## Background
A firm rents cleaning machines to resorts, promenades and town squares. It needs a driverless, battery-electric street sweeper without a cab. Hirers' staff get half an hour of instruction. The machines meet kerbs and bollards, travel by trailer every week and are washed with a hose.

## Goals
- Sweep a path at least 1.3 m wide at 1 m/s, and work along kerbs.
- Pick up anything from cigarette ends and 5 mm gravel to 330 ml drink cans.
- Carry 90 kg of litter in at least 170 L, and empty itself over a container edge 0.5 m high.
- Carry at least 35 L of water against dust, filled from a garden hose.
- Sweep for 6 h on a charge, on a 48 V system, with a mean draw of 1.5 kW.
- Drive at 7 km/h or more between sites and climb 15% ramps fully loaded.
- Turn round within a width of 7 m.

## Constraints
- 150 machines a year, at a selling price of about €45,000. Tooling must pay for itself in three years.
- When driving: at most 2.5 m long and 1.6 m high. With the sweeping gear stowed it must pass 1.4 m gates.
- At most 600 kg empty.
- A knock on a kerb or bollard while sweeping must not bend anything.
- Rain, sea air and hose washing.
- Fixed guards to ISO 13857, and emergency stops that people nearby can reach. Anything that rises for emptying may move only while an attendant holds a control.
- The maker builds municipal machines. It has sheet metal, tube, welding, machining, coating and assembly shops, and regular suppliers of castings, forgings, plastics, rubber, gears, hydraulics, electric drives and electronics.

---

## What the street asks

I budget 500 kg empty. With 90 kg of litter and 42 kg of water that is 632 kg, or about 1.6 kN a wheel. I triple this over bumps. A 15% ramp needs 6.2 kN × (0.148 + 0.02 rolling) = 1.04 kN of thrust. Six hours at 1.5 kW take 9 kWh.

## Choices that fix the layout

| Question | Chosen | What loses, and why |
|---|---|---|
| Pick-up | two side brushes and a suction nozzle | a roller broom fills a low hopper, which must then be lifted as well as tipped to clear 0.5 m |
| Emptying | the whole upper body tips rearward | a loose bin with 90 kg in it is too heavy for one attendant |
| Battery | lithium iron phosphate | lead-acid used to half depth needs 18 kWh, about 500 kg at 35 Wh/kg |
| Front wheels | double wishbones | a beam axle at hub height would pass through the nozzle's lift actuator |
| Drive | one motor axle with differential | two hub motors need two controllers and two brakes, against the price aim |
| Large panels | vacuum-formed | injection tools for metre-long panels would have only 450 sets to pay for them |

## From road to hopper

The nozzle is 542 wide over its walls and rides on two castors. Its front flap has a doorway 130 × 70, which passes a can of 66 × 115. The slanted throat stands 69 above the road in front and 11 behind. I estimate 16 m/s under its rim at 3,400 rpm, still to be tested. The 116 bore then carries 0.23 m³/s at 22 m/s.

The hopper holds about 195 L below its lid and filter tray. The filter's 100 pleats give 6 m², so air crosses it at 2.3 m/min. The fan sits behind the filter, on the clean side.

## Brushes that give way

Each brush is 520 across its tips and tilts 5°, lowest in front. Pressed 10 mm down, the tips touch 55° to either side of the low point. That sweeps about 1.5 m with the arms right out, and 1.1 m with them swung in by 25°.

A torsion spring wound up to 30 N m holds each arm in line, and it yields at a knock. Swung in, the head can move back 195 mm. Stopping from 1 m/s at 3 m/s² takes 167. Right out, the tyre behind leaves only 43 mm, so there the machine creeps at 0.35 m/s.

Full traction against a post at the middle of the head, with the arm back on its stop, puts 1.39 kN × 0.387 m = 538 N m on the arm's pin. Its two 5 mm cheeks, 62 apart, each take 8.7 kN, or 145 MPa of bearing on the 12 mm pin.

## Frame and wheels

Two 60 × 40 × 3 tubes carry everything. The 545 kg above the wheels and axle, spread over 1.05 m, bends each rail by 351 N m: 40 MPa, or 121 over a bump, in steel that yields at 235. Fatigue at the welds must still be worked out.

Each front wheel stands 138 outside its upright's pins, which loads the wishbones with a couple of 1.3 kN. A tie plate joins the two towers so that they don't spread. The rear axle hangs on two trailing arms, whose voided rubber bushes let it roll.

## Tipping over the edge

The hinge lies behind the rear axle, 490 above ground. At 46° the hopper's floor edge stands 634 high and the open door's lowest edge about 620.

## What each axis needs and gets

| Axis | Needs | Gets |
|---|---|---|
| Rear wheel | 128 N m on the 15% ramp | 100 rated, 170 peak |
| Steering, standing | 2 × 0.7 × 1.6 kN × 0.09 m ≈ 200 N m at the kingpins, about 235 at the crank on full lock | 120 rated, 240 peak |
| Brush spin | 106 N × 0.3 × 0.25 m ≈ 8 N m | 8 rated, 16 peak |
| Arm swing | 14 N m of brush drag | 1,200 N × 56 mm = 67 N m |
| Arm lift | about 44 N m | 750 N × 76 mm = 57 N m |
| Nozzle lift | about 20 N m | over 100 N m |
| Tip | at most 2,565 N m | 8 kN × 0.336 m = 2,690 N m |
| Hopper door | about 5 N m | 47 N m |
| Fan | 1.7 N m at 3,400 rpm | 3 N m rated |

The tip figure is litter 433, water 282 and body 1,850 N m. For the body I take all that isn't battery, axle or wheels (325 kg) at 0.58 m. The steering crank's key bears 9.6 kN on 56 × 3 mm: 57 MPa rated, 114 at peak.

## Materials and processes at 150 a year

| Pieces | Material | Process | What it asks of the shape |
|---|---|---|---|
| Frame, cage, trailing arms | S235 tube | sawn, welded | straight lengths, few sections |
| Battery bay, brush arms, welded-on brackets | S235 sheet | laser, bend | constant thickness |
| Wishbones, uprights, steering arms | S355 plate | laser, some bent | flat profiles |
| Front hubs; pins | C45 | turned | round, shouldered |
| Body panels; sensor bar cover; fascia | ABS; ASA; PC | vacuum-formed, routed | draft, round edges |
| Arm covers, pod cups | ABS, ASA | injection moulded | even walls, draft |
| Hopper, nozzle, fan | aluminium, mostly 5052 | laser, bend, weld | folded corners |
| Water tank | HDPE | rotomoulded | large radii |
| Nozzle skirt and flap | natural rubber | cut from sheet | flat blanks |

The drive axle, wheels, actuators, dampers, motors, brushes, filter, battery and sensors are bought.

## Battery, cables and hoses

The 51.2 V, 200 Ah pack gives 9.2 kWh at 90% depth. It lies across the frame behind the front wheels. The cabinet beside it has a gasketed lid, sealed glands and a floor drain. One cable trunk loops up just ahead of the tip hinge to a plug, and the tank's hose ends in a push-in fitting, so the body can come off. The air duct parts at the front, on a foam face seal. Brush cables and water tubes run under the arm covers.

The tip and door actuators get power only while a pendant's enabling switch is held.

## Building and servicing

Steel weldments are coated before bushes and rivet nuts go in. The chassis gets its cabinet, battery, suspension, steering, axle, arms and nozzle. The body is built aside with tank, hopper and fan, then pinned on. Doors, roof, side boxes and wheels come last.

The pack slides out to the right onto a trolley. The filter comes out through the hopper door after one thumb screw. A 336 mm strut props the raised body.

## Check against the brief

- **1.3 m path at 1 m/s:** missed. It sweeps about 1.5 m at 0.35 m/s, or 1.1 m at 1 m/s, where the 195 mm of give leave the brakes only 0.03 s to bite. The arms must be longer, so that at 1.3 m width the heads can give 167 mm and another 100 for each 0.1 s of that delay; the length has to be worked out, and the arms' pins and lift actuators, which it loads more, sized for it.
- **Kerb work; knocks:** to be tested. Right out at 0.35 m/s, the 43 mm leave the brakes 0.07 s to bite; their delay must be measured first, and the creep set to suit.
- **Gravel and cans:** to be tested. A can must turn lengthways to pass the duct.
- **90 kg, 170 L:** missed. The hopper holds 195 L, but a level load reaches the lower edge of the air inlet at about 118 L. The inlet must sit 77 mm higher (52 L over 0.68 m²), and lid, filter, fan, cage top and roof with it, which makes the machine 1.45 m high.
- **0.5 m edge:** met, about 0.62 m.
- **35 L of water, garden hose:** met, about 42 L.
- **6 h, 48 V, 1.5 kW:** 48 V met; the rest isn't shown. My power budget gives 6.1 h, 2% in hand with a new pack. The mean draw must be measured, and the pack sized for it and for ageing. At full fan and brushes it lasts 3.6 h.
- **7 km/h:** met, 7.9.
- **15% ramp:** not shown. It takes 128 N m a wheel, above the 100 rated; how long the axle can give that without overheating must be settled with its maker, or a stronger one fitted.
- **7 m turn:** to be tested. I work out 5.7 to 6.3 m over the brushes, because at full lock the front wheels don't share one turning centre. Arms 0.22 m longer would add up to 0.44 m.
- **Length, height, gate:** met as drawn: 2.28 m with the arms folded, 1.37 m high (1.45 with the inlet raised), and 1.24 m over the tyres. Whether the longer arms and their guards keep within the 0.22 m left, and pass the gate, must still be checked.
- **600 kg:** met by estimate, 500.
- **Weather:** to be tested. Panel screws and circlips are only blackened, and must be stainless against sea air.
- **ISO 13857:** met at the fan's inlet, missed at its outlet and at the brushes; the brushes are covered only from above, over their middle. A stiff fixed guard with the bumper on its rim must reach out over the bristles, open only where they sweep; the arms must grow by its overhang too, so that it clears the tyre when a head gives, and lifts and brush motors must be sized for its weight. The brushes must also stop when someone comes close, which takes sensors rated for protecting people; the lidars only serve navigation. The outlet slots are 19 high and about 350 from the impeller (120 asked, but 900 for children, as the slots are 77 long); a bar across the middle of each brings that back to 120. The inlet slots are 8 wide and about 70 away (20 asked, or 40 for children). The model below shows none of the changes named in this section yet, and all of them hold up its release.
- **Emergency stops:** missed. Two are on the tail and one on the right-hand pendant, but none at the front or left. Each front corner needs one too, facing sideways so that nobody reaches over a brush, and wired in series with the others. Their place has to be worked out: where the front mask's side is flat, the side door's edge swings past less than 30 away, and a button stands 39 proud.
- **Held control:** met; the tip relay cuts off the tip and door actuators when the pendant's switch is let go.
- **Half an hour's instruction:** to be tried with hirers' staff.
- **Price:** not costed, nor is the tooling's payback; quotes for it must be spread over 450 machines. Formed panels, the single-motor axle and cut-and-folded metal serve it.

Five more weak spots stay open. With the arms right out, a strip of about 44 mm on each side of the nozzle gets little bristle contact; longer arms would widen that strip, so the nozzle must be widened, or their outward swing limited, to close it. The brush motors have no spare rated torque when the whole head rests on the bristles; larger ones are needed. The tip actuators have only 5% in hand on my pessimistic body mass, and the taller hopper takes some of that; they must be resized once the body is weighed. Standing on full lock, the steering needs nearly all of its peak torque; it needs a stronger servo, with the key checked for it. And there are no lashing eyes for the trailer. Four must be welded to the frame, sized to hold the loaded machine, 632 kg.

design.py (build123d, millimetres) builds the pieces and their assembly, and ends with product, the parts list, where each made piece names the folder of its shop programs. Its other words: bodies: what moves as one, the first standing still; joins: how the copies of a body hold; joints: a tree, each at 0 in the pose drawn; stops: copies that meet at the end of a range; loops: pins that close a linkage; rolls: how it runs on the floor; springs: their two ends; order: each copy with the way it comes from, and how far; show: about six seconds of the product at work; along: threaded on before the wire is fixed; slings: cloth or cord fast to two bodies; carries: the load of its use; yearly: how many are made in a year; spec: the ratings, loads, sizes and flows of such a product; drives: what moves each axis; tools: tool points with their payload; harnesses: wires and cables with their ends, holds and runs, cut to length. Part 1 of 6:

FILE: design.py
"""Cabless autonomous street sweeper. x: the robot's left, y: rearward, z: up; origin on the ground under the front axle."""
import math
from contextlib import contextmanager
from functools import cache

from build123d import *


# ---- Main sizes
WHEELBASE, TRACK, TYRE_R, TYRE_W, RIM_R = 1050, 1100, 245, 138, 175

# ---- Body skin
SKIN, EDGE = 3, 12  # wall of the formed panels, radius of their creases
HALF_W, NOSE_Y, BOW_R, CORNER_R = 542, -222, 3000, 118
MASK_DRAFT = 3  # draft of the front mask's sides
TAIL_Y, TAIL_ANGLE = 1215, 20
SEAM_Y, KNEE_Y, GAP = -30, 985, 2  # upright seams at both ends of the side panels, and their width
BELT_Z, BAND_Z0, BAND_Z1, SHOULDER_Z, BROW_Z, EAVE_Z, ROOF_Z = 610, 800, 1110, 1128, 1205, 1172, 1364
FACE_LEAN, SHOULDER_LEAN, BROW_LEAN, ROOF_SLOPE, ROOF_FALL = 7, 16, 30, 19, 16
ROOF_FRONT_Z, ROOF_KNEE_Y, ROOF_HALF, ROOF_BEND = 1252, 730, 442, 650
KEEL_Y, KEEL_Z, KEEL_LEAN = 440, 760, 27  # the belt line rises from KEEL_Y to KEEL_Z at the knee
ROOF_SEAM = [(-30, 1200), (190, 1276), (310, 1306), (560, 1306), (800, 1284), (940, EAVE_Z)]  # y, z
VENT_Y, VENT_Z, VENT_PITCH, VENT_SIZE, VENT_COUNT = 410, 1217, (82, 27), (76, 52, 15), (5, 3)  # a vent is wider above than below
INSERT_Y = (305, 520)  # rear end of the dark side insert, below and above
HANDLE_AT, HANDLE_SIZE = (715, 888), (160, 26)
SCREEN_Z, SCREEN_SIZE = 947, (342, 170)
STRIP_Z, STRIP_HALF, STRIP_H, STRIP_FEED = 1090, 498, 9, (200, -165)
MARKERS, MARKER_SIZE = [(100 + 112 * k, STRIP_Z - 9) for k in range(4)], (100, 10)  # y, z of the side lamp's lenses
TUB_Z, TUB_HALF, TUB_NOSE_Y, NECK_Y, NECK_HALF, BULGE_R = 470, 325, -75, -160, 298, 88
DUCT_Y, DUCT_D, DUCT_WALL = -115, 120, 2
DOORWAY_HALF, DOORWAY_Z = 362, 768
BAR_Z, BAR_TOP, BAR_FRONT = 1211, 1266, -158
POD_AT, POD_SIZE, POD_Z = (566, -128), (96, 92), 1180
TURRET_HALF, TURRET_REAR, TURRET_TOP = 165, 112, 1303
LIDAR_Z, LIDAR_WINDOW = 1262, (220, 40)
ROOF_SCREWS = [(406, 34), (205, 34), (172, 140), (400, 850)]  # x, y on each side
AERIAL_Y, DIMPLE, DIMPLE_SLOPE, NOSE_CAP_X = 1020, 4, 30, -40  # the screws of roof and brush covers lie in dimples
NOSE_HALF, NOSE_FRONT, NOSE_REAR, NOSE_Z = 302, -458, 110, 416
NOSE_SCREWS_Y = (-70, 80)
BOX_X, BOX_Y, BOX_Z = (300, 495), (310, 660), (150, 425, 535)
BOX_SCREWS_Y, BOX_SCREW_Z = (370, 600), 360
BOX_RIB_Z, BOX_RIB = 302, 6  # a level rib stands out of each box's face

TAIL_X, SOUNDER_Z, STOP_Z, TAIL_LAMP_Z, KEY_Z, SWITCH_DEPTH = 410, 1100, 1040, 930, 830, 47  # the key switch on the left, the water coupling on the right
PANEL_HOLE, TRIM = 8.5, 0.2  # wide holes let the panels grow in the sun; a trimmed edge stops short by TRIM
TUB_SCREWS = [(495, 140), (400, 850)]  # x, y
BREATHER_HOLE, FRONT_BREATHER, REAR_BREATHER = 10.5, (510, 245), (700, 589)  # x, y on the tub's slope; y, z on its keel
POD_SCREWS, POD_POST = [(x, y) for x in (25, -25) for y in (22, -22)], (548, -122)
AERIAL_SCREWS, AERIAL_POST, AERIAL_HOLE, AERIAL_WINDOW, AERIAL_FLANGE = (252, 70), (14, 26), 18, (120, 84), 4  # the rear sensor stands on four posts that pass through the roof
SENSOR_BEAM_AT, SENSOR_BEAM_H, SENSOR_BEAM_SCREWS = -168, 20, (252, 18)  # along the roof's fall from the sensor

# ---- Pivots
PLAY = 0.5  # end play on each side of a sleeve or pin; bent and welded forks stray by 0.3
LUG_H, LUG_T, LUG_GAP, EYE_W = 25, 5, 21, 19.7
LONG_SLEEVE, SHORT_SLEEVE, SLEEVE_D, FORK_T = 108, 48, 25, 5
WIDE_FORK, NARROW_FORK = LONG_SLEEVE + 2 + 2 * PLAY, SHORT_SLEEVE + 2 + 2 * PLAY  # inside, over the bushes' flanges
GROOVES = {10: (9.6, 1.1, 1, 0.9), 12: (11.5, 1.1, 1, 1.5), 20: (19, 1.3, 1.2, 1.5)}  # DIN 471: groove diameter, groove width, ring thickness, gap when fitted
BUSHES = {10: (11, 10, 15, PLAY), 12: (14, 15, 20, 1), 20: (23, 21.5, 30, 1.5)}  # seat, length, flange diameter, flange thickness; 12 and 20 to ISO 3547
BUSH_PRESS = 0.06  # a bush's oversize in its H7 seat
RIVET_NUTS = {5: (7, 5.6, 9.8, 5.5), 6: (9, 7.2, 11.2, 6.5)}  # hole, neck bore, length once set, thread length
M5_HOLE, M6_HOLE = RIVET_NUTS[5][0], RIVET_NUTS[6][0]
SHOULDER_L, SOCKET_H, MOUNT_H = 20, 4, 6
BRUSH_SLOT, NOZZLE_SLOT = 12, 45  # in the actuators' eyes: a brush floats 60 and the nozzle 70

# ---- Frame
RAIL_X, RAIL_W, RAIL_Z, RAIL_Y = 225, 40, (400, 460), (-360, 1160)
RAIL_IN, RAIL_OUT, RAIL_H, RAIL_MID = RAIL_X - RAIL_W / 2, RAIL_X + RAIL_W / 2, RAIL_Z[1] - RAIL_Z[0], sum(RAIL_Z) / 2
STEER_Y, NOSE_BEAM_Y, REAR_BEAM_HALF = 235, -236, 370
BAY_HALF, BAY_Y, BAY_Z, BAY_T = 475, (322, 648), 160, 3
BAY_MID, BAY_FLOOR, BULKHEAD_X = sum(BAY_Y) / 2, BAY_Z + BAY_T, 213
HATCH, HATCH_Z, HATCH_OPENING, OPENING_Z, HATCH_T, LID_SCREWS = (338, 256), 284, (300, 226), 283, 5, (312, 160)
FOAM_T, FOAM_SHUT, LID_POST = 6, 4, (16, 25)  # the flat gaskets, free and squeezed
BATTERY_X, BATTERY_W, BATTERY_H, RUNNERS, RUNNER_W, RUNNER_T, BATTERY_LOCK_X = (-445, 204), 296, 220, 220, 30, 8, -462
BATTERY_Z, BULKHEAD_T, NOSE_PLATE_T = BAY_FLOOR + RUNNER_T, 5, 6
GUIDE_T, BATTERY_PEGS, TERMINAL_WINDOW = 10, [(BAY_MID + y, 274) for y in (125, -125)], (70, 50)  # the guides leave the pack 2 on each side
FRONT_GLAND, REAR_GLANDS = (275, 335), [(275, 362), (275, 312)]  # x, z
BRAKE_UNIT_AT, PUMP_AT, UNIT_SCREWS = (-90, 290), (115, 290), 120  # x, z on the bay's rear wall
SKIRT_X, SKIRT_Y, SKIRT_Z = (222, 297), (RAIL_Y[0] - NOSE_PLATE_T - 2, -100), (322, 418)
SKIRT_SCREW, SKIRT_STAY = (260, 346), (-125, 368)  # x, z in front; y, z at the side
APRON_HALF, APRON_Y, APRON_T, APRON_SCREWS = 113, -440, 2, [(40, -310), (-40, -310)]

# ---- Front suspension and steering
PIVOT_X, UPRIGHT_X, KINGPIN_X, WISHBONE_Z = 237, 412, 470, (168, 335)
TRAVEL, DAMPER_L, DAMPER_FOOT_X = 30, 240, 360
TOWER_TIE_Z, TOWER_TIE_Y, TOWER_TIE_WEB = 256, (-40, 85), 22
UPRIGHT_WEB_X, EAR_GAP, EAR_T = 440, 96, 10
SPINDLE_X, BACKPLATE_X, HUB_FLANGE, HUB_FACE = 500, 508, 561, 565
INNER_BEARING, OUTER_BEARING = (521, 25, 52, 16.25, 13), (557, 20, 47, 15.25, 12)  # 30205 and 30204: inboard x, bore, outside, width, cup width
BACKPLATE_SCREWS, HUB_NOSE, SPINDLE_PIN_X = (36, 72), HUB_FACE + 11, 588
WHEEL_BOLTS = [(114.3 / 2 * math.cos(k * math.tau / 5), 114.3 / 2 * math.sin(k * math.tau / 5)) for k in range(5)]  # 5 x 114.3, M12 x 1.5 on 60 degree seats
STEER_ARM, CRANK_ARM, ROD_Z, ROD_END_H, LOCK = (-15, 110), (20, -115), 245, 48, 36  # LOCK at the inner wheel, 27.5 degrees at the outer: a turning radius of 2.5 m
ROD_SPAN = math.hypot(KINGPIN_X + STEER_ARM[0] - CRANK_ARM[0], STEER_ARM[1] - STEER_Y - CRANK_ARM[1])
TIE_ROD_L = round(ROD_SPAN) - 60
CRANK_Z, CRANK_T, STEER_ARM_T, SERVO_SCREWS = 258, 12, 10, (70, 70)
CRANK_HUB_D, CRANK_HUB_L, CRANK_HUB_TOP, STEER_SHAFT_L = 45, 60, 284, 58
STEER_KEY, MOTOR_KEY = (25, 8, 3.3), (20, 6, 2.8)  # DIN 6885: bore, width, depth in the hub. The steering's 8 x 7 x 56 bears 57 MPa rated and 114 at peak

# ---- Rear suspension
TRAIL_X, TRAIL_AT, TRAIL_END = 255, (690, 190), 1110
TRAIL_EYE_D, TRAIL_EYE_W, TRAIL_BUSH_D = 60, 40, 50
AXLE_D, U_BOLTS, CLAMP_T, REAR_DAMPER = 56, (52, 66), 12, (345, 1135)

# ---- Brush arms; s runs along the arm from the swing axis
SWING_AT, ARM_ANGLE, SWING_RANGE = (115, -310), 26, (0, 41)
YIELD_RANGE = (-42, 6)  # between the frame's stops, which keep the head off the centre plate and the tyre wherever the lever stands
# The tyre stands close behind the brush. Swung in 25 degrees the head runs inside the tyre's track and can give 195, more than the 167 to stop from 1 m/s;
# swung right out, for a kerb, it can give 43, and the robot creeps at 0.35 m/s, from which it stops in 20
ARM_L, HEAD_Z, BRUSH_LIFT, BRUSH_WEAR = 450, 222, 100, 35
BRUSH_PITCH, HEAD_SHIM = 2.6, 4  # together they tilt the brush 5 degrees, lowest at the front
ARM_Z, ARM_H, ARM_T, ARM_END = 239, 34, 3, 385
BRUSH_ROLL = math.degrees(math.asin(HEAD_SHIM / (NARROW_FORK + ARM_T)))
HEAD_SEAT = (NARROW_FORK / 2 + ARM_T) * math.tan(math.radians(BRUSH_ROLL))
POST_W, POST_H, POST_Z, LIFT_TOP_Z, LIFT_FOOT = 35, 32, (222, 404), 388, 130
LIFT_PIN, ARM_ROOT, ARM_W, CHEEK_R, CHEEK_T, CHEEK_END = 38, 58, NARROW_FORK + 2 * ARM_T, 17, 5, 100
KNUCKLE_W = ARM_W - 2 * BUSHES[12][3] - 2 * PLAY
YOKE_Z, YOKE_T = (207, 426), 6
LEVER_T, LEVER_R, LEVER_ANGLE, FOOT_T = 12, 60, 42, 6
LEVER_Z, FOOT_Z = POST_Z[1] + BUSHES[20][3] + PLAY + LEVER_T / 2, POST_Z[0] - BUSHES[20][3] - FOOT_T
PEG_D, PEG_R, PEG_ANGLE, PEG_ARM_T, PEG_EYE = 16, (36, 59), 225, 8, 13  # the post's peg and the lever's
YIELD_Z = (POST_Z[0] + POST_H + PEG_ARM_T, POST_Z[1] - POST_H - PEG_ARM_T)
YIELD_WIRE, YIELD_R, YIELD_COILS, YIELD_PITCH, YIELD_LEG = 8, 21, 11, 8.3, 68  # 0.5 N m a degree, wound up to 30 N m
STOP_T, STOP_BAR_HALF, HORN_T, ARM_SENSOR_AT, ARM_SENSOR_SCREWS = 12, 185, 20, (SWING_AT[0], 386), 26
ARM_ROWS = [(40, 40, 263), (150, 43, 263), (195, 46, 266), (245, 51, 286), (270, 55, 287), (345, 73, 280)]  # s, half width, top
ARM_SIDE = [(ARM_ROOT, 224), (200, 224, 30), (240, 196, 30), (300, 196), (298, 232), (266, 234), (265, 300), (60, 300)]  # s, z
ARM_SCREWS = (165, 252)
HEAD_R, HEAD_T, HEAD_FLAT, BUMPER_R, BUMPER_ARC, JET_AT = 168, 5, 120, 180, 250, (120, -20)
BRUSH_COVER_R, BRUSH_COVER_H, BRUSH_COVER_Z, BRUSH_COVER_TAIL, CAP_R, CAP_H = 150, 50, 10, 183, (56, 41), 112
COVER_SCREWS = [(100 * math.cos(math.radians(a)), 100 * math.sin(math.radians(a))) for a in (55, 115, -55, -115)]
BRUSH_R, BRUSH_H, BRUSH_DISC_R, BRUSH_DISC_H, BRUSH_Z, TUFTS = 260, 176, 134, 40, -24, 72
BRUSH_BOLTS, GEARMOTOR_SCREWS = [(60, 0), (0, 60), (-60, 0), (0, -60)], (68, 68)  # four M8 on a 120 circle

# ---- Nozzle
NOZZLE_PLAN, NOZZLE_Z, NOZZLE_T = [(271, -308), (271, -190), (62, -40)], (35, 94), 4
NOZZLE_TOP, NOZZLE_LIFT, NOZZLE_DROP, RUBBER_T, FRONT_GAP, SIDE_GAP = NOZZLE_Z[1] + NOZZLE_T, 80, 15, 4, 15, 6
FLAP_SCREWS, FLAP_SCREW_Z, SKIRT_SCREW_Z = (-245, -125, 0, 125, 245), NOZZLE_TOP + 12, 48
FLAP_HALF, FLAP_DOOR, FLAP_FINGERS = NOZZLE_PLAN[0][0] - NOZZLE_T - 4, (130, 70), 3  # the doorway passes a 330 ml can
CASTOR_AT, CASTOR_H, CASTOR_BOLTS, CASTOR_TRAIL, CASTOR_ARM_T = (185, -410), 128, (60, 80), 38, 8
LINK_Y, LINK_Z, LINK_PITCH, LINK_LUG = (-8, 238), (80, 120), 70, 76  # nozzle end, frame end
LINK_L = math.hypot(LINK_Y[1] - LINK_Y[0], LINK_Z[1] - LINK_Z[0])
HOSE_Z, SPIGOT_L, DECK_SPIGOT_Z = (104, 394), 66, 360
SPIGOT_Z, THROAT_Z, THROAT_SCARF, HOSE_WALL = 72, 40, 25, 3

# ---- Tipping body
TIP_AT, TIP_ANGLE, TIP_FOOT_Y, HINGE_D, HINGE_T = (1180, 490), 46, 310, 35, 8
PROP_X, PROP_L, PROP_SCREWS = -245, 336, 200  # the raised body leaves 337.6 between the actuator's tube and its lugs
PROP_W, PROP_DEPTH, PROP_PIN_X, PROP_SEAT = 44, 43, 35, 6
PENDANT_AT, PENDANT_SIZE, HOLSTER_H, HOLSTER_SCREWS = (-410, 727, 395), (64, 200, 50), 26, 30
SILL_X, SILL_Y0, TUBE, SLIM = 160, 120, 40, 25
SILL_Y1 = TIP_AT[0] - HINGE_D / 2 - LUG_T
DECK_Z, DECK_Y, DECK_HALF = 780, (140, 850, 1100), (530, 508, 350)
SIDE_X, SIDE_Y, SIDE_POSTS_Y, CAGE_TOP, CROSS_Y = 495, (-60, 1030), (36, 900), 1100, 36
PANEL_REACH, CORNER_BRACKET, MASK_BRACKET_X = HALF_W - SKIN - SIDE_X, (35, 34), 330
SIDE_HINGE, SIDE_ANGLE, HINGE_PLATES_Z = (518, -90), 70, (DECK_Z + SLIM, CAGE_TOP)  # both side panels are doors
GOOSE_R, GOOSE_W, GOOSE_T, GOOSE_ANGLE, GOOSE_SCREWS, DOOR_STOP_R = 77, 18, 15, 172, [(4, 94), (4, 128)], 40
DOOR_RAIL_Y, DOOR_RAIL_W, STILE_Y, STRIKER_Y, STRIKER_SCREWS, LATCH_THROW, DISH, SIDE_LAMP_L = (-8, 940), 25, 810, 770, 28, 14, 19.5, 440
CRUSH_D = 10  # sleeves in the side rail bear the striker's screws
DOOR_RAILS_Z = (HINGE_PLATES_Z[0] + HINGE_T + PLAY, HINGE_PLATES_Z[1] + HINGE_T + PLAY + GOOSE_T)
BAR_BRACKET_X, BAR_BRACKET_T, BAR_SCREWS_Y, BAR_GROMMET, BEARER_POST_X, BEARER_T = 250, 6, (-55, -90), (125, 78), ROOF_SCREWS[0][0], 3
SHELF_X, SHELF_Y, SHELF_T, DISPLAY_SCREW_X = (90, 482), (-180, 160), 3, 50
COMPUTER_AT, COMPUTER_SCREWS, BODY_SOCKET_AT, BODY_SOCKET_SCREWS, BODY_PLUG = (290, -20), (210, 100), (375, 905), 94, (74, 44)
BOARD_BOX_AT, BOARD_BOX_SIZE, BOARD_BOX_H, BOARD_BOX_SCREWS = (30, 1075), (240, 170), 77, 264
BOARD_IN_BOX, BOX_GLAND = (-20, 20, 8), (70, 48)  # x, y, z and x, z in the box
BOARD_SIZE, BOARD_HOLES, BOARD_LIFT, BOARD_T, CHANNELS = (160, 100), (150, 90), 10, 1.6, 6
TANK_HALF, TANK_Y, TANK_Z, TANK_WALL, STRAP_X, TIES_Y = 195, (200, 790), (510, 775), 5, 80, (178, 812)
TANK_PORTS = {"Drain plug": (40, TANK_Y[1], 545), "Tank inlet": (-30, TANK_Y[1], 700), "Tank outlet": (0, TANK_Y[1], 545), "Level switch": (-120, TANK_Y[1], 560)}
PORT_D, PORT_H = 20, 12
OVERFLOW_Z, OVERFLOW_BORE, OVERFLOW_D = 720, 25, 30  # always open: at 30 L a minute from the hose the tank sees under 0.02 bar
HOPPER_HALF, HOPPER_Y, HOPPER_TOP, HOPPER_T, LID_T, FOOT_X = 300, (120, 1260), 1110, 2.5, 4, 328
LID_Z, WALL_T = HOPPER_TOP + LID_T, 3
RISER = [(DUCT_Y, TUB_Z + 3), (DUCT_Y, 660), (50, 1014), (HOPPER_Y[0] - WALL_T - 3, 1014)]  # y, z of the duct's centre line
INLET_SCREWS = (108, 108)
DOOR_AT, DOOR_HINGE_X, DOOR_ANGLE, DOOR_SEAL, DOOR_T = (1240, HOPPER_TOP + LID_T + LUG_H), 200, 90, 8, 3
DOOR_PINS = [(1074, 962), (1246, 1082)]  # y, z of the door actuators' eyes
DOOR_LAP, DOOR_BOSS_H, SEAL_W = 9, 14, 12
DOOR_HALF = HOPPER_HALF + DOOR_LAP + DOOR_T
FAN_Y, FAN_POSTS, PLENUM, PLENUM_H = 520, (450, 350), (490, 550), 60
FAN_BASE_Z = LID_Z + PLENUM_H
FILTER_Y, FILTER_W, FILTER_H, FILTER_RIM, FILTER_SEAT_H = 570, 580, 60, 15, 12  # it hangs under the hopper's lid
FILTER_PLEATS, PLEAT_H = 100, 55  # 6 m2 of cloth: 2.3 m/min sweeping, 3 at full fan
FILTER_Z, SCREEN_T, SHAKER_AT, SHAKER_SCREWS, FILTER_SCREW = HOPPER_TOP - FILTER_SEAT_H - FILTER_H, 2, (-190, 360), 70, (-190, 315)  # x, y from the filter's middle
OUTLET_Y, OUTLET_X, OUTLET_SEAL = (-320, 100), 520, (8, 5.5)  # the outlet spans the left door's vents; its seal, free and squeezed
SCROLL, SCROLL_H = [(OUTLET_X, OUTLET_Y[0]), (420, OUTLET_Y[0], 100), (200, -235, 100), (-210, -235, 205), (-210, 185, 190), (168, 185, 160), (168, -40)], 77
TONGUE = [(171, -39), (440, OUTLET_Y[1]), (OUTLET_X, OUTLET_Y[1])]
IMPELLER_R, EYE_R, BLADES, BLADE_H, BLADE = 150, 80, 8, 61, [(84, 0), (112, -38, 130), (116, -90)]
FAN_MOTOR_SCREWS, BLADE_TABS = (110, 110), (5, 42)
FAN_COVER_SCREWS = [(172 * math.cos(math.radians(a)), 172 * math.sin(math.radians(a))) for a in (45, 180, 240, 320)]

# ---- Cabinet: y, z on the bulkhead, and the pitch of the two fixing screws
CHASSIS_BOARD_AT, TERMINALS_AT = (418, 335), (548, 358)
FUSE_BOX, CONTACTOR, SAFETY_RELAY = (425, 222, 170), (555, 292, 66), (578, 210, 100)
CAN_HUB, TIP_RELAY, COUPLER_AT, DRAIN_AT = (395, 368, 126), (395, 310, 100), (290, 500), (290, 615)  # x, z and screws on the front wall; x, y under the roof and in the floor
ISOLATOR_Z, ISOLATOR_D, ISOLATOR_HOLE = 250, 40, 44
CONTROLLER_AT, CONTROLLER_SCREWS, CONVERTER_AT, CONVERTER_SCREWS = (400, 535), (110, 170), (400, 380), 110  # x, y on the floor

X, Y, Z = Vector(1, 0, 0), Vector(0, 1, 0), Vector(0, 0, 1)
UP = (Align.CENTER, Align.CENTER, Align.MIN)
FAR = 2000


def sind(angle):
    return math.sin(math.radians(angle))


def cosd(angle):
    return math.cos(math.radians(angle))


def tand(angle):
    return math.tan(math.radians(angle))


def polar(radius, angle):
    return radius * cosd(angle), radius * sind(angle)


def swung(points, angle):
    """The points of an outline, turned about the origin."""
    return [(u * cosd(angle) - v * sind(angle), u * sind(angle) + v * cosd(angle), *rest) for u, v, *rest in points]


def at(origin, z=Z, x=None):
    """The place whose own Z (and X) point as given."""
    z = Vector(z).normalized()
    x = Vector(x) if x is not None else Y if abs(z.X) > 0.9 else X
    return Location(Plane(origin, x - z * x.dot(z), z))


def both(points):
    """Half an outline, completed by its mirror image across the sketch's upright axis."""
    return [*points, *((-p[0], *p[1:]) for p in reversed(points) if p[0])]


def corners(width, height):
    return [(i * width / 2, j * height / 2) for i in (1, -1) for j in (1, -1)]


def outline(points, plane=Plane.XY):
    """A polygon; a third number rounds that corner."""
    with BuildSketch(plane) as sketch:
        with BuildLine():
            Polyline(*(p[:2] for p in points), close=True)
        make_face()
        for u, v, radius in (p for p in points if len(p) > 2):
            fillet(sketch.vertices().sort_by_distance((u, v, 0))[0], radius)
    face = sketch.sketch.face()
    return Sketch([face if face.normal_at().dot(plane.z_dir) > 0 else -face])


def folded(points, t, plane=Plane.XY):
    """The section of a bent sheet: points run along one face, the metal lies to their left. A third number is the inner radius, else t."""
    ways = [(Vector(b[:2]) - Vector(a[:2])).normalized() for a, b in zip(points, points[1:])]
    near, far = [], []
    for p, a, b in zip(points, [ways[0], *ways], [*ways, ways[-1]]):
        q, turn = Vector(p[:2]) + Z.cross(a + b) * (t / (1 + a.dot(b))), a.cross(b).Z
        inner = p[2] if len(p) > 2 else t
        near.append((*p[:2], inner + t * (turn > 0)) if abs(turn) > 1e-6 else p[:2])
        far.append((q.X, q.Y, inner + t * (turn < 0)) if abs(turn) > 1e-6 else (q.X, q.Y))
    return outline(near + far[::-1], plane)


def circles(d, spots=((0, 0),), plane=Plane.XY):
    with BuildSketch(plane) as sketch:
        with Locations(*spots):
            Circle(d / 2)
    return sketch.sketch


def panes(size, radius, spots=((0, 0),), plane=Plane.XY):
    with BuildSketch(plane) as sketch:
        with Locations(*spots):
            RectangleRounded(*size, radius)
    return sketch.sketch


def hexagon(flats, plane=Plane.XY):
    return outline([polar(flats / 2 / cosd(30), 60 * k) for k in range(6)], plane)


def cut(sketch, reach=FAR):
    """Cuts the sketch through the part being built, so far to each side."""
    extrude(sketch, reach, both=True, mode=Mode.SUBTRACT)


def trim(sketch):
    """Keeps of the part being built what lies within the sketch's outline, to both sides."""
    extrude(sketch, FAR, both=True, mode=Mode.INTERSECT)


def lathe(profile, mode=Mode.ADD):
    """Revolves (radius, z) points about Z in the part being built."""
    revolve(outline(profile, Plane.XZ), Axis.Z, mode=mode)


def room(x=(-FAR, FAR), y=(-FAR, FAR), z=(-FAR, FAR)):
    return Solid.make_box(x[1] - x[0], y[1] - y[0], z[1] - z[0], Plane((x[0], y[0], z[0])))


def level(z):
    return Plane.XY.offset(z)


def blended(core, radius):
    """The core grown all round, which rounds each of its edges."""
    with BuildPart() as body:
        add(core)
        offset(amount=radius)
    return body.part


def twin(part, plane=Plane.YZ):
    with BuildPart() as other:
        add(part)
        mirror(about=plane, mode=Mode.REPLACE)
    return other.part


def dimples(places, radius, inset, slope=DIMPLE_SLOPE):
    """Sinks a seat for a screw into the form being built, at each place on its outside."""
    floor = radius + inset * tand(slope / 2)
    with Locations(*(place * Pos(0, 0, -DIMPLE - inset) for place in places)):
        Cone(floor, floor + (DIMPLE + 1) / tand(slope), DIMPLE + 1, align=UP, mode=Mode.SUBTRACT)


# ======== Skin. Each *_form(inset) is an outer body, or with inset = SKIN the tool that its panel is formed over.
def plan(z, nose, half, corner, rear, draft=0):
    """The body seen from above: a bowed front, round corners, and the given points behind them."""
    bow, side = Vector(0, nose + BOW_R), Vector(polar(1, -draft))
    out = Vector(polar(1, -math.degrees(math.acos((side.dot(Vector(half, SEAM_Y) - bow) - corner) / (BOW_R - corner))) - draft))
    meet = bow + out * BOW_R
    cheek = meet + (side - out) * corner
    with BuildSketch(level(z)) as sketch:
        with BuildLine():
            ThreePointArc((-meet.X, meet.Y), (0, nose), meet)
            RadiusArc(meet, cheek, -corner)
            Polyline(*both([(cheek.X, cheek.Y), *rear]))
            RadiusArc((-cheek.X, cheek.Y), (-meet.X, meet.Y), -corner)
        make_face()
    return sketch.sketch


def keel_planes():
    """The facets under the rising belt line, on the body's core: sides, tail."""
    knee, start = Vector(HALF_W - EDGE, KNEE_Y, KEEL_Z), Vector(HALF_W - EDGE, KEEL_Y, BELT_Z)
    flank = (knee - start).cross(Vector(sind(KEEL_LEAN), 0, cosd(KEEL_LEAN)))
    planes = [Plane((s * knee.X, knee.Y, knee.Z), z_dir=(s * flank.X, flank.Y, flank.Z)) for s in (1, -1)]
    return planes + [Plane((0, TAIL_Y - EDGE, KEEL_Z - 20), z_dir=(0, cosd(KEEL_LEAN - 10), -sind(KEEL_LEAN - 10)))]


def roof_place(x, y):
    """A place on the roof's front slope or rear fall, Z outward."""
    if y < ROOF_KNEE_Y:
        return at((x, y, ROOF_FRONT_Z + (y - SEAM_Y) * tand(ROOF_SLOPE)), (0, -sind(ROOF_SLOPE), cosd(ROOF_SLOPE)))
    return at((x, y, ROOF_Z - (y - ROOF_KNEE_Y) * tand(ROOF_FALL)), (0, sind(ROOF_FALL), cosd(ROOF_FALL)))


def tail_plan(inward):
    """The knee and the rear corner of the body's core, so far inside its upright walls."""
    half, tail, knee = HALF_W - EDGE - inward, TAIL_Y - EDGE - inward, KNEE_Y - inward * tand(TAIL_ANGLE / 2)
    return [(half, knee), (half - (tail - knee) * tand(TAIL_ANGLE), tail)]


def body_plans(rear, inset=EDGE, draft=0):
    """rear gives the points behind the front corners, for walls drawn in by so much."""
    half, nose, corner, grown = HALF_W - inset, NOSE_Y + inset, CORNER_R - inset, EDGE - inset
    shoulder, lean = SHOULDER_Z + grown * tand(SHOULDER_LEAN / 2), (SHOULDER_Z - BAND_Z0) * tand(FACE_LEAN)
    rise = ROOF_Z - shoulder
    rows = ((BELT_Z - 60, 0, 0, 0), (BAND_Z0, 0, 0, 0), (shoulder, lean, 0, lean), (ROOF_Z, lean + rise * tand(BROW_LEAN), rise * tand(SHOULDER_LEAN), 1.5 * lean))
    return [plan(z, nose + back, half - inward, corner - tighter, rear(inward), draft) for z, back, inward, tighter in rows]


@cache
def body_form(inset=0):
    with BuildPart() as core:
        loft(body_plans(tail_plan), ruled=True)
        for plane in keel_planes():
            split(bisect_by=plane, keep=Keep.BOTTOM)
    return blended(core.part, EDGE - inset)


@cache
def mask_form(inset=0):
    with BuildPart() as form:
        loft(body_plans(lambda inward: [(HALF_W - inset - inward + (KEEL_Y - SEAM_Y) * tand(MASK_DRAFT), KEEL_Y)], inset, MASK_DRAFT), ruled=True)
    return form.part


@cache
def roof_form(inset=0):
    front, back = ((roof_place(0, y) * Pos(0, 0, -EDGE)).position for y in (-400, 1400))
    top, high = ROOF_Z - EDGE, ROOF_Z + 20
    crown = [(front.Y, 0), (back.Y, 0), (back.Y, back.Z), (back.Y - (top - back.Z) / tand(ROOF_FALL), top, ROOF_BEND), (front.Y + (top - front.Z) / tand(ROOF_SLOPE), top, ROOF_BEND), (front.Y, front.Z)]
    with BuildPart() as core:
        loft([outline(both([(HALF_W - EDGE - d, SEAM_Y - 80), *tail_plan(d)]), level(z)) for z, d in ((SHOULDER_Z, 0), (high, (high - SHOULDER_Z) * tand(SHOULDER_LEAN)))])
        loft([outline(crown, Plane((x, 0, -drop), Y, X)) for x, drop in ((-ROOF_HALF - 120, 125), (-ROOF_HALF, 0), (ROOF_HALF, 0), (ROOF_HALF + 120, 125))], ruled=True, mode=Mode.INTERSECT)
    with BuildPart() as form:
        add(blended(core.part, EDGE - inset))
        dimples([roof_place(*screw) for screw in both(ROOF_SCREWS)], 10, inset, slope=22)
    return form.part


@cache
def shell(form):
    with BuildPart() as wall:
        add(form(0))
        add(form(SKIN), mode=Mode.SUBTRACT)
    return wall.part


def shoulder_x(z):
    return HALF_W - EDGE + EDGE / cosd(SHOULDER_LEAN) - (z - SHOULDER_Z) * tand(SHOULDER_LEAN)


def screen_window():
    return panes(SCREEN_SIZE, 5, [(0, SCREEN_Z)], Plane.XZ)


def strip_feed(d):
    return circles(d, [(STRIP_FEED[0], STRIP_Z)], Plane.XZ.offset(-STRIP_FEED[1]))


def make_front_mask():
    with BuildPart() as mask:
        add(shell(mask_form))
        add(room(y=(-FAR, SEAM_Y - 2 * GAP), z=(BELT_Z, BROW_Z - TRIM)), mode=Mode.INTERSECT)
        cut(screen_window())
        cut(strip_feed(8.5))
    return mask.part


def make_fascia():
    with BuildPart() as fascia:
        add(mask_form(-SKIN))
        add(mask_form(0), mode=Mode.SUBTRACT)
        add(room(y=(-FAR, SEAM_Y - 2 * GAP), z=(BAND_Z0 + GAP, BAND_Z1)), mode=Mode.INTERSECT)
        cut(screen_window())
        cut(strip_feed(8.5))
    return fascia.part


def make_lamp_strip():
    with BuildPart() as strip:
        add(mask_form(-2 * SKIN))
        add(mask_form(-SKIN), mode=Mode.SUBTRACT)
        add(room((-STRIP_HALF, STRIP_HALF), (-FAR, SEAM_Y), (STRIP_Z - STRIP_H / 2, STRIP_Z + STRIP_H / 2)), mode=Mode.INTERSECT)
        extrude(strip_feed(8), 19.5)  # its plug
    return strip.part


def side_cutouts():
    """Seen from the side: what lies above the roof seam, the vents, the side lamp's windows, and the handle's slot."""
    wide, narrow, high = (v / 2 for v in VENT_SIZE)
    vent = outline(both([(narrow, -high, 4.5), (wide, high, 4.5)]))
    with BuildSketch(Plane.YZ) as sketch:
        add(outline([(SEAM_Y - 30, ROOF_SEAM[0][1] - 10), *((y, z, 40) for y, z in ROOF_SEAM[1:-1]), (*ROOF_SEAM[-1], 10), (KNEE_Y + 30, EAVE_Z), (KNEE_Y + 30, ROOF_Z), (SEAM_Y - 30, ROOF_Z)]))
        with Locations((VENT_Y, VENT_Z)):
            with GridLocations(*VENT_PITCH, *VENT_COUNT):
                add(vent)
        with Locations(*MARKERS):
            RectangleRounded(*MARKER_SIZE, 4.5)
        with Locations(HANDLE_AT):
            RectangleRounded(*HANDLE_SIZE, 6)
    return sketch.sketch


@cache
def make_side_panel_left():
    with BuildPart() as panel:
        add(shell(body_form))
        add(room((0, FAR), (SEAM_Y, KNEE_Y - GAP), (BELT_Z, ROOF_Z - 20)), mode=Mode.INTERSECT)
        cut(side_cutouts())
    return panel.part


def make_side_panel_right():
    return twin(make_side_panel_left())


def roof_cutouts():
    """Seen from above: what lies outside the seam to each side panel, the notch for the sensor housing, and the way for the rear sensor's plugs."""
    seam = [(shoulder_x(z + GAP) - SKIN / cosd(SHOULDER_LEAN), y) for y, z in ROOF_SEAM]
    with BuildSketch() as sketch:
        add(outline([(seam[0][0] + 3, SEAM_Y - 30), *((x, y, 40) for x, y in seam[1:-1]), (seam[-1][0] + 3, seam[-1][1] + 12, 8), (HALF_W + 30, seam[-1][1] + 12), (HALF_W + 30, SEAM_Y - 30)]))
        mirror(about=Plane.YZ)
        with Locations((0, SEAM_Y)):
            RectangleRounded(2 * (TURRET_HALF + GAP), 2 * (TURRET_REAR + GAP - SEAM_Y), 10)
        with Locations((0, AERIAL_Y)):
            RectangleRounded(*AERIAL_WINDOW, 10)
    return sketch.sketch


def make_roof():
    with BuildPart() as roof:
        add(shell(roof_form))
        add(room(y=(SEAM_Y + GAP, FAR), z=(EAVE_Z + GAP, FAR)), mode=Mode.INTERSECT)
        cut(roof_cutouts())
        with Locations(*(roof_place(s * x, y) for x, y in ROOF_SCREWS for s in (1, -1))):
            Cylinder(PANEL_HOLE / 2, 20, mode=Mode.SUBTRACT)
        with Locations(*(roof_place(0, AERIAL_Y) * Pos(*screw) for screw in corners(*AERIAL_SCREWS))):
            Cylinder(AERIAL_HOLE / 2, 20, mode=Mode.SUBTRACT)
    return roof.part


def make_roof_seal():
    """Bonded under the roof's front edge and round its notch. It presses on the sensor bar, so rain runs off along the bar to the shoulders"""
    lap = GAP + 8
    with BuildPart() as seal:
        extrude(outline(both([(HALF_W, SEAM_Y - lap), (HALF_W, SEAM_Y + 2 * lap), (TURRET_HALF + lap, SEAM_Y + 2 * lap), (TURRET_HALF + lap, TURRET_REAR + lap)]), level(BAR_Z + 1)), ROOF_Z - BAR_Z)
        add(roof_form(SKIN), mode=Mode.INTERSECT)
        add(roof_form(2 * SKIN), mode=Mode.SUBTRACT)
        add(bar_form(1.3), mode=Mode.SUBTRACT)  # drawn free; the bar squeezes its edge by a quarter
    return seal.part


def corner_place(along, z):
    """A place on the left rear corner facet, Z outward."""
    out = Vector(*polar(1, TAIL_ANGLE))
    return at(Vector(HALF_W - EDGE, KNEE_Y, z) + out * EDGE + Z.cross(out) * along, out, Z)


def doorway():
    return outline(both([(DOORWAY_HALF, DOORWAY_Z, 20), (DOORWAY_HALF, EAVE_Z + 30)]), Plane.XZ)


def make_rear_cover():
    with BuildPart() as cover:
        add(shell(body_form))
        add(room(y=(KNEE_Y + 1, FAR), z=(BELT_Z, EAVE_Z)), mode=Mode.INTERSECT)
        cut(doorway())
        cut(circles(22.5, [*both([(TAIL_X, STOP_Z)]), (TAIL_X, KEY_Z)], Plane.XZ))  # IEC 60947-5-1 panel holes for 22 mm buttons
        cut(circles(20.5, [*both([(TAIL_X, TAIL_LAMP_Z)]), (-TAIL_X, KEY_Z), (TAIL_X, SOUNDER_Z)], Plane.XZ))
    return cover.part


def tub_place(x, y):
    """A place on the tub's left slope, Z outward."""
    slope = Vector(HALF_W - EDGE - TUB_HALF, 0, BELT_Z - TUB_Z).normalized()
    out = Y.cross(slope)
    return at(Vector(TUB_HALF, y, TUB_Z + EDGE / 2) + slope * ((x - TUB_HALF) / slope.X) + out * EDGE, out, slope)


def breather_places():
    """Two on each side under the belt line, Z outward."""
    keel = keel_planes()[0].offset(EDGE)
    slope = Plane(tub_place(*FRONT_BREATHER))
    seats = [(slope.origin, slope.z_dir), (keel.intersect(Axis((0, *REAR_BREATHER), X)), keel.z_dir)]
    return [at((s * p.X, p.Y, p.Z), (s * out.X, out.Y, out.Z)) for p, out in seats for s in (1, -1)]


@cache
def tub_form(inset=0):
    half, end, low = HALF_W - EDGE, KNEE_Y + 40, TUB_Z - 20
    with BuildPart() as bowl:
        rim = [plan(z, NOSE_Y + EDGE, half, CORNER_R - EDGE, [(half, end)]) for z in (BELT_Z + EDGE / 2, BELT_Z + 30)]
        loft([plan(TUB_Z + EDGE / 2, TUB_NOSE_Y, TUB_HALF, 50, [(TUB_HALF, end)]), *rim], ruled=True)
        for plane in keel_planes()[:2]:
            split(bisect_by=plane, keep=Keep.BOTTOM)
    with BuildPart() as neck:
        extrude(outline(both([(NECK_HALF - 52, NECK_Y + EDGE - 5, 25), (NECK_HALF - EDGE + 5, NECK_Y + 60, 25), (NECK_HALF - EDGE + 5, 60)]), level(BELT_Z + 10)), low - BELT_Z, taper=3)
    with BuildPart() as bulge:
        with Locations((0, DUCT_Y, low)):
            Cone(BULGE_R - EDGE, BULGE_R - EDGE + 8, BELT_Z + 15 - low, align=UP, rotation=(0, 0, 90))
    with BuildPart() as form:
        for core in (bowl, neck, bulge):
            add(blended(core.part, EDGE - inset))
    return form.part


def tub_cutouts():
    """Seen from above: the open floor, widened over the two side boxes."""
    edge, wide = TUB_HALF + 12, BOX_X[1] - 40
    return outline(both([(NECK_HALF - 18, NECK_Y + 70, 10), (NECK_HALF - 18, 110, 10), (edge, 110, 10), (edge, BOX_Y[0], 10), (wide, BOX_Y[0] + 40, 20), (wide, BOX_Y[1] + 8, 20), (edge, BOX_Y[1] + 14, 10), (edge, KNEE_Y + 30)]))


def make_tub():
    with BuildPart() as tub:
        add(shell(tub_form))
        add(room(y=(-FAR, KNEE_Y), z=(TUB_Z, BELT_Z - GAP)), mode=Mode.INTERSECT)
        cut(tub_cutouts())
        for spot in TUB_SCREWS:
            hole = Plane(tub_place(*spot))
            with Locations(*(at((s * hole.origin.X, hole.origin.Y, hole.origin.Z), (s * hole.z_dir.X, 0, hole.z_dir.Z)) for s in (1, -1))):
                Cylinder(PANEL_HOLE / 2, 20, mode=Mode.SUBTRACT)
        with Locations(*breather_places()):
            Cylinder(BREATHER_HOLE / 2, 10, mode=Mode.SUBTRACT)
    return tub.part


@cache
def bar_form(inset=0):
    edge, low, rear = 7, BAR_Z - 15, SEAM_Y - 7
    with BuildPart() as wing:
        extrude(outline([(BAR_FRONT + edge, low), (rear, low), (rear - 4, BAR_TOP - edge), (BAR_FRONT + 50, BAR_TOP - edge), (BAR_FRONT + edge + 3, BAR_TOP - 30)], Plane.YZ), POD_AT[0] - 30, both=True)
    with BuildPart() as turret:
        loft([outline(both([(TURRET_HALF - 22 - d, BAR_FRONT + edge - 3 + d * 0.6), (TURRET_HALF - edge - d * 0.4, TURRET_REAR - edge - d * 0.4)]), level(z)) for z, d in ((low - 2, 0), (TURRET_TOP - edge, 24))])
    with BuildPart() as pod:
        loft([panes([v - 2 * edge - d for v in POD_SIZE], 20 - d / 2, [POD_AT], level(z)) for z, d in ((low - 4, -2), (BAR_TOP - 26, 3), (BAR_TOP - edge + 4, 22))], ruled=True)
    with BuildPart() as form:
        for core in (wing.part, turret.part, pod.part, pod.part.moved(Pos(-2 * POD_AT[0], 0))):
            add(blended(core, edge - inset))
    return form.part


def lidar_window():
    return panes(LIDAR_WINDOW, 5, [(0, LIDAR_Z)], Plane.XZ.offset(-BAR_FRONT))


def make_bar_cover():
    with BuildPart() as cover:
        add(shell(bar_form))
        add(room(z=(BAR_Z + TRIM, FAR)), mode=Mode.INTERSECT)
        cut(lidar_window(), 40)
        cut(circles(20.5))  # stud of the satellite antenna
        cut(circles(7, both([POD_POST])))
    return cover.part


def nose_plan(z, half, front):
    with BuildSketch(level(z)) as sketch:
        add(outline(both([(half - 170, front, 200), (half, front + 62), (half, NOSE_REAR + 40)])))
    return sketch.sketch


@cache
def nose_form(inset=0):
    edge, bevel = 6, 38
    top, half, front = RAIL_Z[1] + SKIN - edge, NOSE_HALF - edge, NOSE_FRONT + edge
    with BuildPart() as core:
        loft([nose_plan(NOSE_Z - 20, half + 1, front - 1), nose_plan(top - bevel, half, front), nose_plan(top, half - bevel, front + bevel - 6)], ruled=True)
    return blended(core.part, edge - inset)


def nose_cutout():
    return circles(2 * BULGE_R - 12, [(0, DUCT_Y)])


def make_nose_cover():
    with BuildPart() as cover:
        add(shell(nose_form))
        add(room(y=(-FAR, NOSE_REAR), z=(NOSE_Z, FAR)), mode=Mode.INTERSECT)
        cut(nose_cutout())
        cut(circles(PANEL_HOLE, both([(RAIL_X, y) for y in NOSE_SCREWS_Y])))
        with Locations(*nose_sensor_places()):
            Cylinder(20.5 / 2, 20, mode=Mode.SUBTRACT)
        with Locations(nose_sensor_places()[0] * Pos(NOSE_CAP_X, 0)):
            Cylinder(PANEL_HOLE / 2, 20, mode=Mode.SUBTRACT)
    return cover.part


def nose_sensor_places():
    """On the nose cover's bevel, Z outward: the camera in the middle, the round sensor on the right."""
    edge, bevel = 6, 38
    low = Vector(0, NOSE_FRONT + edge, RAIL_Z[1] + SKIN - edge - bevel)
    rise, wing = Vector(bevel, bevel - 6, bevel), Vector(170, -62, 0)
    ahead, aslant = X.cross(rise).normalized(), wing.cross(rise).normalized()
    return [at(low + (rise - X * bevel) / 2 + ahead * edge, ahead), at(low + Vector(edge - NOSE_HALF, 62) + wing * 0.14 + rise / 2 + aslant * edge, aslant)]


@cache
def box_form(inset=0):
    edge, root = 10, BOX_X[0] - 30
    face, front, rear = BOX_X[1] - edge, BOX_Y[0] + edge, BOX_Y[1] - edge
    low, waist, top = BOX_Z[0] + edge, BOX_Z[1], BOX_Z[2] - edge
    with BuildPart() as core:
        loft([outline([(front - d, low - d), (rear + d, low - d), (rear + d, waist - 20), (rear - 22 + d, top + d), (front + 62 - d, top + d), (front - d, waist)], Plane.YZ.offset(x)) for x, d in ((root, 11), (face, 0))])
        split(bisect_by=Plane((face, 0, waist - 8), z_dir=(cosd(15), 0, sind(15))), keep=Keep.BOTTOM)
    with BuildPart() as form:
        add(blended(core.part, edge - inset))
        add(blended(room(x=(face - edge, face + BOX_RIB), y=(front + 22, rear - 22), z=(BOX_RIB_Z - 3, BOX_RIB_Z + 3)), edge - inset))
    return form.part


@cache
def make_side_box_left():
    with BuildPart() as cover:
        add(shell(box_form))
        add(room(x=(BOX_X[0], FAR)), mode=Mode.INTERSECT)
        cut(circles(PANEL_HOLE, [(y, BOX_SCREW_Z) for y in BOX_SCREWS_Y], Plane.YZ))
    return cover.part


def make_side_box_right():
    with BuildPart() as cover:
        add(twin(make_side_box_left()))
        cut(circles(ISOLATOR_HOLE, [(BAY_MID, ISOLATOR_Z)], Plane.YZ))  # for the pack's isolator
    return cover.part


@cache
def brush_form(inset=0):
    """About the brush's axis, z = 0 on the head plate, the arm toward -X."""
    edge = 6
    deck, rim = BRUSH_COVER_H - edge, BRUSH_COVER_R - edge
    with BuildPart() as disc:
        lathe([(0, -20), (rim + 2, -20), (rim - 2, deck - 14), (rim - 14, deck), (0, deck)])
    with BuildPart() as cap:
        lathe([(0, -15), (CAP_R[0] - edge + 12, -15), (CAP_R[1] - edge, CAP_H - edge), (0, CAP_H - edge)])
    with BuildPart() as root:
        loft([outline(both([(w + 5, -18), (w, deck - 3)]), Plane.YZ.offset(x)) for x, w in ((-BRUSH_COVER_TAIL - 20, 44), (-40, 84))])
    with BuildPart() as ridge:
        loft([outline(both([(26, -10), (10, h)]), Plane((x, 0, 0), Y, (1, 0, lean))) for x, h, lean in ((-BRUSH_COVER_TAIL + 4, deck + 22, -0.25), (0, deck + 42, 0))])
    with BuildPart() as form:
        for core in (disc, cap, root, ridge):
            add(blended(core.part, edge - inset))
        dimples([Pos(*screw, BRUSH_COVER_H) for screw in COVER_SCREWS], 8, inset)
    return form.part


def make_brush_cover():
    with BuildPart() as cover:
        add(shell(brush_form))
        add(room(x=(-BRUSH_COVER_TAIL, FAR), z=(BRUSH_COVER_Z, FAR)), mode=Mode.INTERSECT)
        cut(circles(6.6, COVER_SCREWS))
    return cover.part


def arm_body(inset):
    """Ruled through the rows of the arm's cover, open below."""
    with BuildPart() as body:
        loft([outline(both([(half + 3 - inset, ARM_Z - 70 - inset), (half - inset, top - inset, 10 - inset)]), Plane.YZ.offset(s)) for s, half, top in ARM_ROWS], ruled=True)
    return body.part


def make_arm_cover():
    web = ARM_Z + ARM_H / 2
    with BuildPart() as cover:
        add(arm_body(0))
        add(arm_body(2.5), mode=Mode.SUBTRACT)
        trim(outline(ARM_SIDE, Plane.XZ))
        for s in ARM_SCREWS:
            top = next(z0 + (z1 - z0) * (s - a) / (b - a) for (a, _, z0), (b, _, z1) in zip(ARM_ROWS, ARM_ROWS[1:]) if a <= s < b)
            extrude(circles(18, [(s, 0)], level(web)), top - 1 - web, taper=-1.5)
            extrude(circles(13, [(s, 0)], level(web + 3)), 40, taper=-1.5, mode=Mode.SUBTRACT)
        cut(circles(6.6, [(s, 0) for s in ARM_SCREWS]))
        cut(panes((2 * (LIFT_FOOT + 18 - ARM_SIDE[0][0]), 40), 12, [(ARM_SIDE[0][0], 0)]))  # way for the lift actuator
    return cover.part


def arm_cover_core():
    """The room under the arm cover, down from its lower edge."""
    with BuildPart() as core:
        add(arm_body(2.5))
        extrude(outline([(0, ARM_SIDE[0][1]), *ARM_SIDE[1:3], (FAR, ARM_SIDE[3][1]), (FAR, 0), (0, 0)], Plane.XZ), FAR, both=True)
        extrude(circles(16, [(s, 0) for s in ARM_SCREWS], level(ARM_Z + ARM_H / 2)), FAR, mode=Mode.SUBTRACT)
    return core.part


def pod_body(inset):
    with BuildPart() as body:
        loft([panes([v - d - 2 * inset for v in POD_SIZE], 27 - d / 2 - inset, plane=level(z)) for z, d in ((0, 2), (POD_Z - BROW_Z + inset, 14 - inset / 2))])
        fillet(body.edges().group_by(Axis.Z)[0], 5 - inset)
    return body.part


def pod_cup_core():
    with BuildPart() as core:
        add(pod_body(SKIN))
        add(room(z=(0, FAR)))
    return core.part


def make_pod_cup():
    """Under each end of the sensor bar; z = 0 on the core plate's underside."""
    floor = level(POD_Z - BROW_Z + SKIN)
    with BuildPart() as cup:
        add(pod_body(0))
        add(pod_body(SKIN), mode=Mode.SUBTRACT)
        extrude(circles(8.4, POD_SCREWS, floor), -floor.origin.Z, taper=1)
        extrude(circles(3, POD_SCREWS, floor), 1 - floor.origin.Z, taper=-0.6, mode=Mode.SUBTRACT)
        cut(circles(46.4))
    return cup.part


# ======== Wheels and brushes (bought)
def make_tyre():
    half, seat, crown = TYRE_W / 2, 152.4, TYRE_R  # bead seat of a 12 inch rim
    grooves = [p for z in (-36, -12, 12, 36) for p in ((crown, z - 3), (crown - 6, z - 2), (crown - 6, z + 2), (crown, z + 3))]
    outer = [(seat, 56), (RIM_R + 1, 56), (RIM_R + 3, half - 4), (205, half + 1, 60), (crown, half - 6, 18)]
    inner = [(crown - 14, half - 14, 14), (200, half - 7), (RIM_R - 4, 46), (seat, 46)]
    flip = lambda points: [(p[0], -p[1], *p[2:]) for p in points]
    with BuildPart() as tyre:
        lathe(flip(outer) + grooves + outer[::-1] + inner[::-1] + flip(inner))
        with PolarLocations(crown, 48):
            with Locations((0, 0, 57), (0, 0, -57)):
                Box(18, 4, 28, mode=Mode.SUBTRACT)  # shoulder sipes
    return tyre.part

def make_rim():
    """12 x 4.5J; z = 0 in the tyre's middle plane, +Z outward."""
    face = HUB_FACE - TRACK / 2
    with BuildPart() as rim:
        lathe([(30.1, face), (76, face), (84, face + 10), (143, 36), (143, -58), (158, -64), (RIM_R, -64), (RIM_R, -56), (152.4, -56), (152.4, -42), (148, -38), (148, 38), (152.4, 42),
               (152.4, 56), (RIM_R, 56), (RIM_R, 65, 3), (160, 65), (148, 52), (84, face + 28), (76, face + 30), (30.1, face + 30), (30.1, face + 20), (31, face + 20), (31, face + 15), (30.1, face + 15)])
        with BuildSketch() as windows:
            with PolarLocations(0, 5, 36):
                add(outline([(82, -18, 8), (126, -57, 8), (146, 0, 110), (126, 57, 8), (82, 18, 8)]))
        cut(windows.sketch)
        cut(circles(14, WHEEL_BOLTS))
        with Locations(*((x, y, face + 14) for x, y in WHEEL_BOLTS)):
            Cone(6, 11, 5 / tand(30), align=(Align.CENTER, Align.CENTER, Align.MAX), mode=Mode.SUBTRACT)
        extrude(circles(28, WHEEL_BOLTS, level(face + 14)), 30, mode=Mode.SUBTRACT)
    return rim.part


def make_hub_cap():
    with BuildPart() as cap:
        lathe([(28.4, -14), (29.6, -14), (30.6, -11), (30.6, -10.1), (30.12, -10.1), (30.12, 0), (34, 0), (32, 5), (0, 8), (0, 5), (28.4, 2)])
        with Locations((0, 0, -14)):
            with PolarLocations(30, 12):
                Box(8, 5, 14, align=UP, mode=Mode.SUBTRACT)  # slits between the barbed fingers
    return cap.part


def make_brush():
    """Disc and two rows of tufts; z = 0 on the drive flange. Each tuft of bristles is one solid"""
    root = -BRUSH_DISC_H + 2
    with BuildPart() as brush:
        lathe([(20.5, 0), (BRUSH_DISC_R, 0), (BRUSH_DISC_R, -20), (BRUSH_DISC_R - 6, -22), (BRUSH_DISC_R - 6, -BRUSH_DISC_H), (76, -BRUSH_DISC_H), (74, -12), (20.5, -12)])
        cut(circles(9, BRUSH_BOLTS))
        for row, (r0, r1) in enumerate(((BRUSH_DISC_R - 10, BRUSH_R), (BRUSH_DISC_R - 30, BRUSH_R - 42))):
            with BuildPart(mode=Mode.PRIVATE) as tuft:
                loft([outline([(r, 0), (r - deep, wide), (r - deep, -wide)], level(z)) for r, deep, wide, z in ((r0, 14, 3, root), (r1, 34, 8.5, -BRUSH_H))], ruled=True)
            with PolarLocations(0, TUFTS, row * 180 / TUFTS):
                add(tuft.part)
    return brush.part


def make_bumper():
    """Rubber edge profile, pushed over the rim of the head plate."""
    with BuildPart() as bumper:
        section = [(HEAD_R - 8, 0), (HEAD_R, 0), (HEAD_R, -HEAD_T), (HEAD_R - 8, -HEAD_T), (HEAD_R - 8, -8), (BUMPER_R, -8, 9), (BUMPER_R, 16, 12), (HEAD_R - 8, 16, 3)]
        revolve(outline(section, Plane.XZ.rotated((0, 0, -BUMPER_ARC / 2))), Axis.Z, BUMPER_ARC)
    return bumper.part


# ======== Stock shapes. Tubes and bars run along Z about their middle, width along X.
def box_tube(width, height, wall, length, across_x=(), across_y=(), mitre=0):
    """across_x, across_y: holes (diameter, z, walls) in the +X or +Y wall, or through both. The mitre rises toward +Y."""
    with BuildPart() as tube:
        with BuildSketch(level(-length / 2)):
            RectangleRounded(width, height, 1.5 * wall)
            RectangleRounded(width - 2 * wall, height - 2 * wall, 0.5 * wall, mode=Mode.SUBTRACT)
        extrude(amount=length + height)
        split(bisect_by=Plane((0, 0, length / 2), z_dir=(0, -sind(mitre), cosd(mitre))), keep=Keep.BOTTOM)
        for way, holes in ((X, across_x), (Y, across_y)):
            for d, z, walls in holes:
                extrude(circles(d, plane=Plane((0, 0, z), z_dir=way)), width + height, both=walls == 2, mode=Mode.SUBTRACT)
    return tube.part


VENT = [(4, 0, 1)]  # lets a tube breathe that is welded shut


def duct(length, start=0, end=0, d=DUCT_D, wall=DUCT_WALL):
    """From z = 0 on its axis; the cuts rise toward +X by their angles."""
    with BuildPart() as tube:
        Cylinder(d / 2, FAR)
        Cylinder(d / 2 - wall, FAR, mode=Mode.SUBTRACT)
        split(bisect_by=Plane((0, 0, 0), z_dir=(-sind(start), 0, cosd(start))))
        split(bisect_by=Plane((0, 0, length), z_dir=(-sind(end), 0, cosd(end))), keep=Keep.BOTTOM)
    return tube.part


def turned(profile):
    with BuildPart() as piece:
        lathe(profile)
    return piece.part


def ring(outside, bore, t):
    with BuildPart() as piece:
        extrude(circles(outside), t)
        cut(circles(bore))
    return piece.part


def channel(inside, depth, t, radius=FORK_T):
    """A bent U seen along Z: the back of its web on x = 0, its legs toward +X."""
    return folded([(depth, inside / 2 + t), (0, inside / 2 + t, radius), (0, -inside / 2 - t, radius), (depth, -inside / 2 - t)], t)


def keyway(bore, width, depth):
    """DIN 6885 hub keyway, toward +X."""
    return outline([(0, -width / 2), (bore / 2 + depth, -width / 2), (bore / 2 + depth, width / 2), (0, width / 2)])


# ======== Pivots
def pin_profile(d, grip):
    """The head stands on z = 0; the circlip's groove follows the grip."""
    r, (groove, width, *_) = d / 2 - 0.025, GROOVES[d]
    start = -grip - 2 * PLAY
    end = start - width - 3.5
    return [(0, 4), (d / 2 + 2, 4), (d / 2 + 2.5, 3.5), (d / 2 + 2.5, 0), (r, 0), (r, start), (groove / 2, start), (groove / 2, start - width), (r, start - width), (r, end + 1), (r - 1, end), (0, end)]


def rod_profile(d, grip):
    """A long pin has no head, but a circlip at each end; z = 0 in its middle."""
    half = [(r, -z - grip / 2 - PLAY) for r, z in pin_profile(d, grip)[:4:-1]]
    return half + [(r, -z) for r, z in half[::-1]]


def sleeve_profile(outside, bore, length):
    r, b, z = outside / 2, bore / 2, length / 2
    return [(b, z - 0.5), (b + 0.5, z), (r, z), (r, -z), (b + 0.5, -z), (b, 0.5 - z)]


PINS = {"Eye pin": (10, LUG_GAP + 2 * LUG_T), "Lift eye pin": (10, ARM_W), "Arm pin": (12, ARM_W + 2 * CHEEK_T), "Short pin": (12, NARROW_FORK + 2 * FORK_T),
        "Long pin": (12, WIDE_FORK + 2 * FORK_T), "Kingpin": (20, EAR_GAP + 2 * EAR_T), "Swing pin": (20, YOKE_Z[1] - YOKE_Z[0]), "Tip pin": (20, NARROW_FORK + 1 + 2 * HINGE_T)}  # diameter, grip


def make_eye_pin():
    return turned(pin_profile(*PINS["Eye pin"]))


def make_lift_eye_pin():
    return turned(pin_profile(*PINS["Lift eye pin"]))


def make_arm_pin():
    return turned(pin_profile(*PINS["Arm pin"]))


def make_short_pin():
    return turned(pin_profile(*PINS["Short pin"]))


def make_long_pin():
    return turned(rod_profile(*PINS["Long pin"]))


def make_kingpin():
    return turned(pin_profile(*PINS["Kingpin"]))


def make_swing_pin():
    return turned(rod_profile(*PINS["Swing pin"]))


def make_tip_pin():
    return turned(pin_profile(*PINS["Tip pin"]))


def make_long_sleeve():
    return turned(sleeve_profile(SLEEVE_D, BUSHES[12][0], LONG_SLEEVE))


def make_short_sleeve():
    return turned(sleeve_profile(SLEEVE_D, BUSHES[12][0], SHORT_SLEEVE))


def make_hinge_sleeve():
    return turned(sleeve_profile(HINGE_D, BUSHES[20][0], SHORT_SLEEVE))


def make_ball_spacer():
    return ring(14, 10.2, 6)


def lug(base, height, radius, bore, t):
    """The pin lies along Z through the origin, the welded foot toward -Y."""
    with BuildPart() as piece:
        extrude(outline([(-base / 2, -height), (base / 2, -height), (radius, radius, radius - 1), (-radius, radius, radius - 1)]), t / 2, both=True)
        cut(circles(bore))
    return piece.part


def make_lug():
    return lug(32, LUG_H, 13, 10.2, LUG_T)


def make_damper_lug():
    """Its foot spans the tube's wall from corner to corner."""
    with BuildPart() as piece:
        extrude(outline([(-18, -LUG_H), (33, -LUG_H), (33, 3 - LUG_H), (14, -15, 4), (13, 13, 12), (-13, 13, 12)]), LUG_T / 2, both=True)
        cut(circles(10.2))
    return piece.part


def make_door_lug():
    return lug(36, LUG_H, 13, 10.2, LUG_T)


def make_hinge_lug():
    return lug(38, TIP_AT[1] - RAIL_Z[1], 19, 20.2, HINGE_T)


def make_end_cap():
    with BuildPart() as cap:
        extrude(panes((TUBE, TUBE), 4.5), LUG_T)
    return cap.part
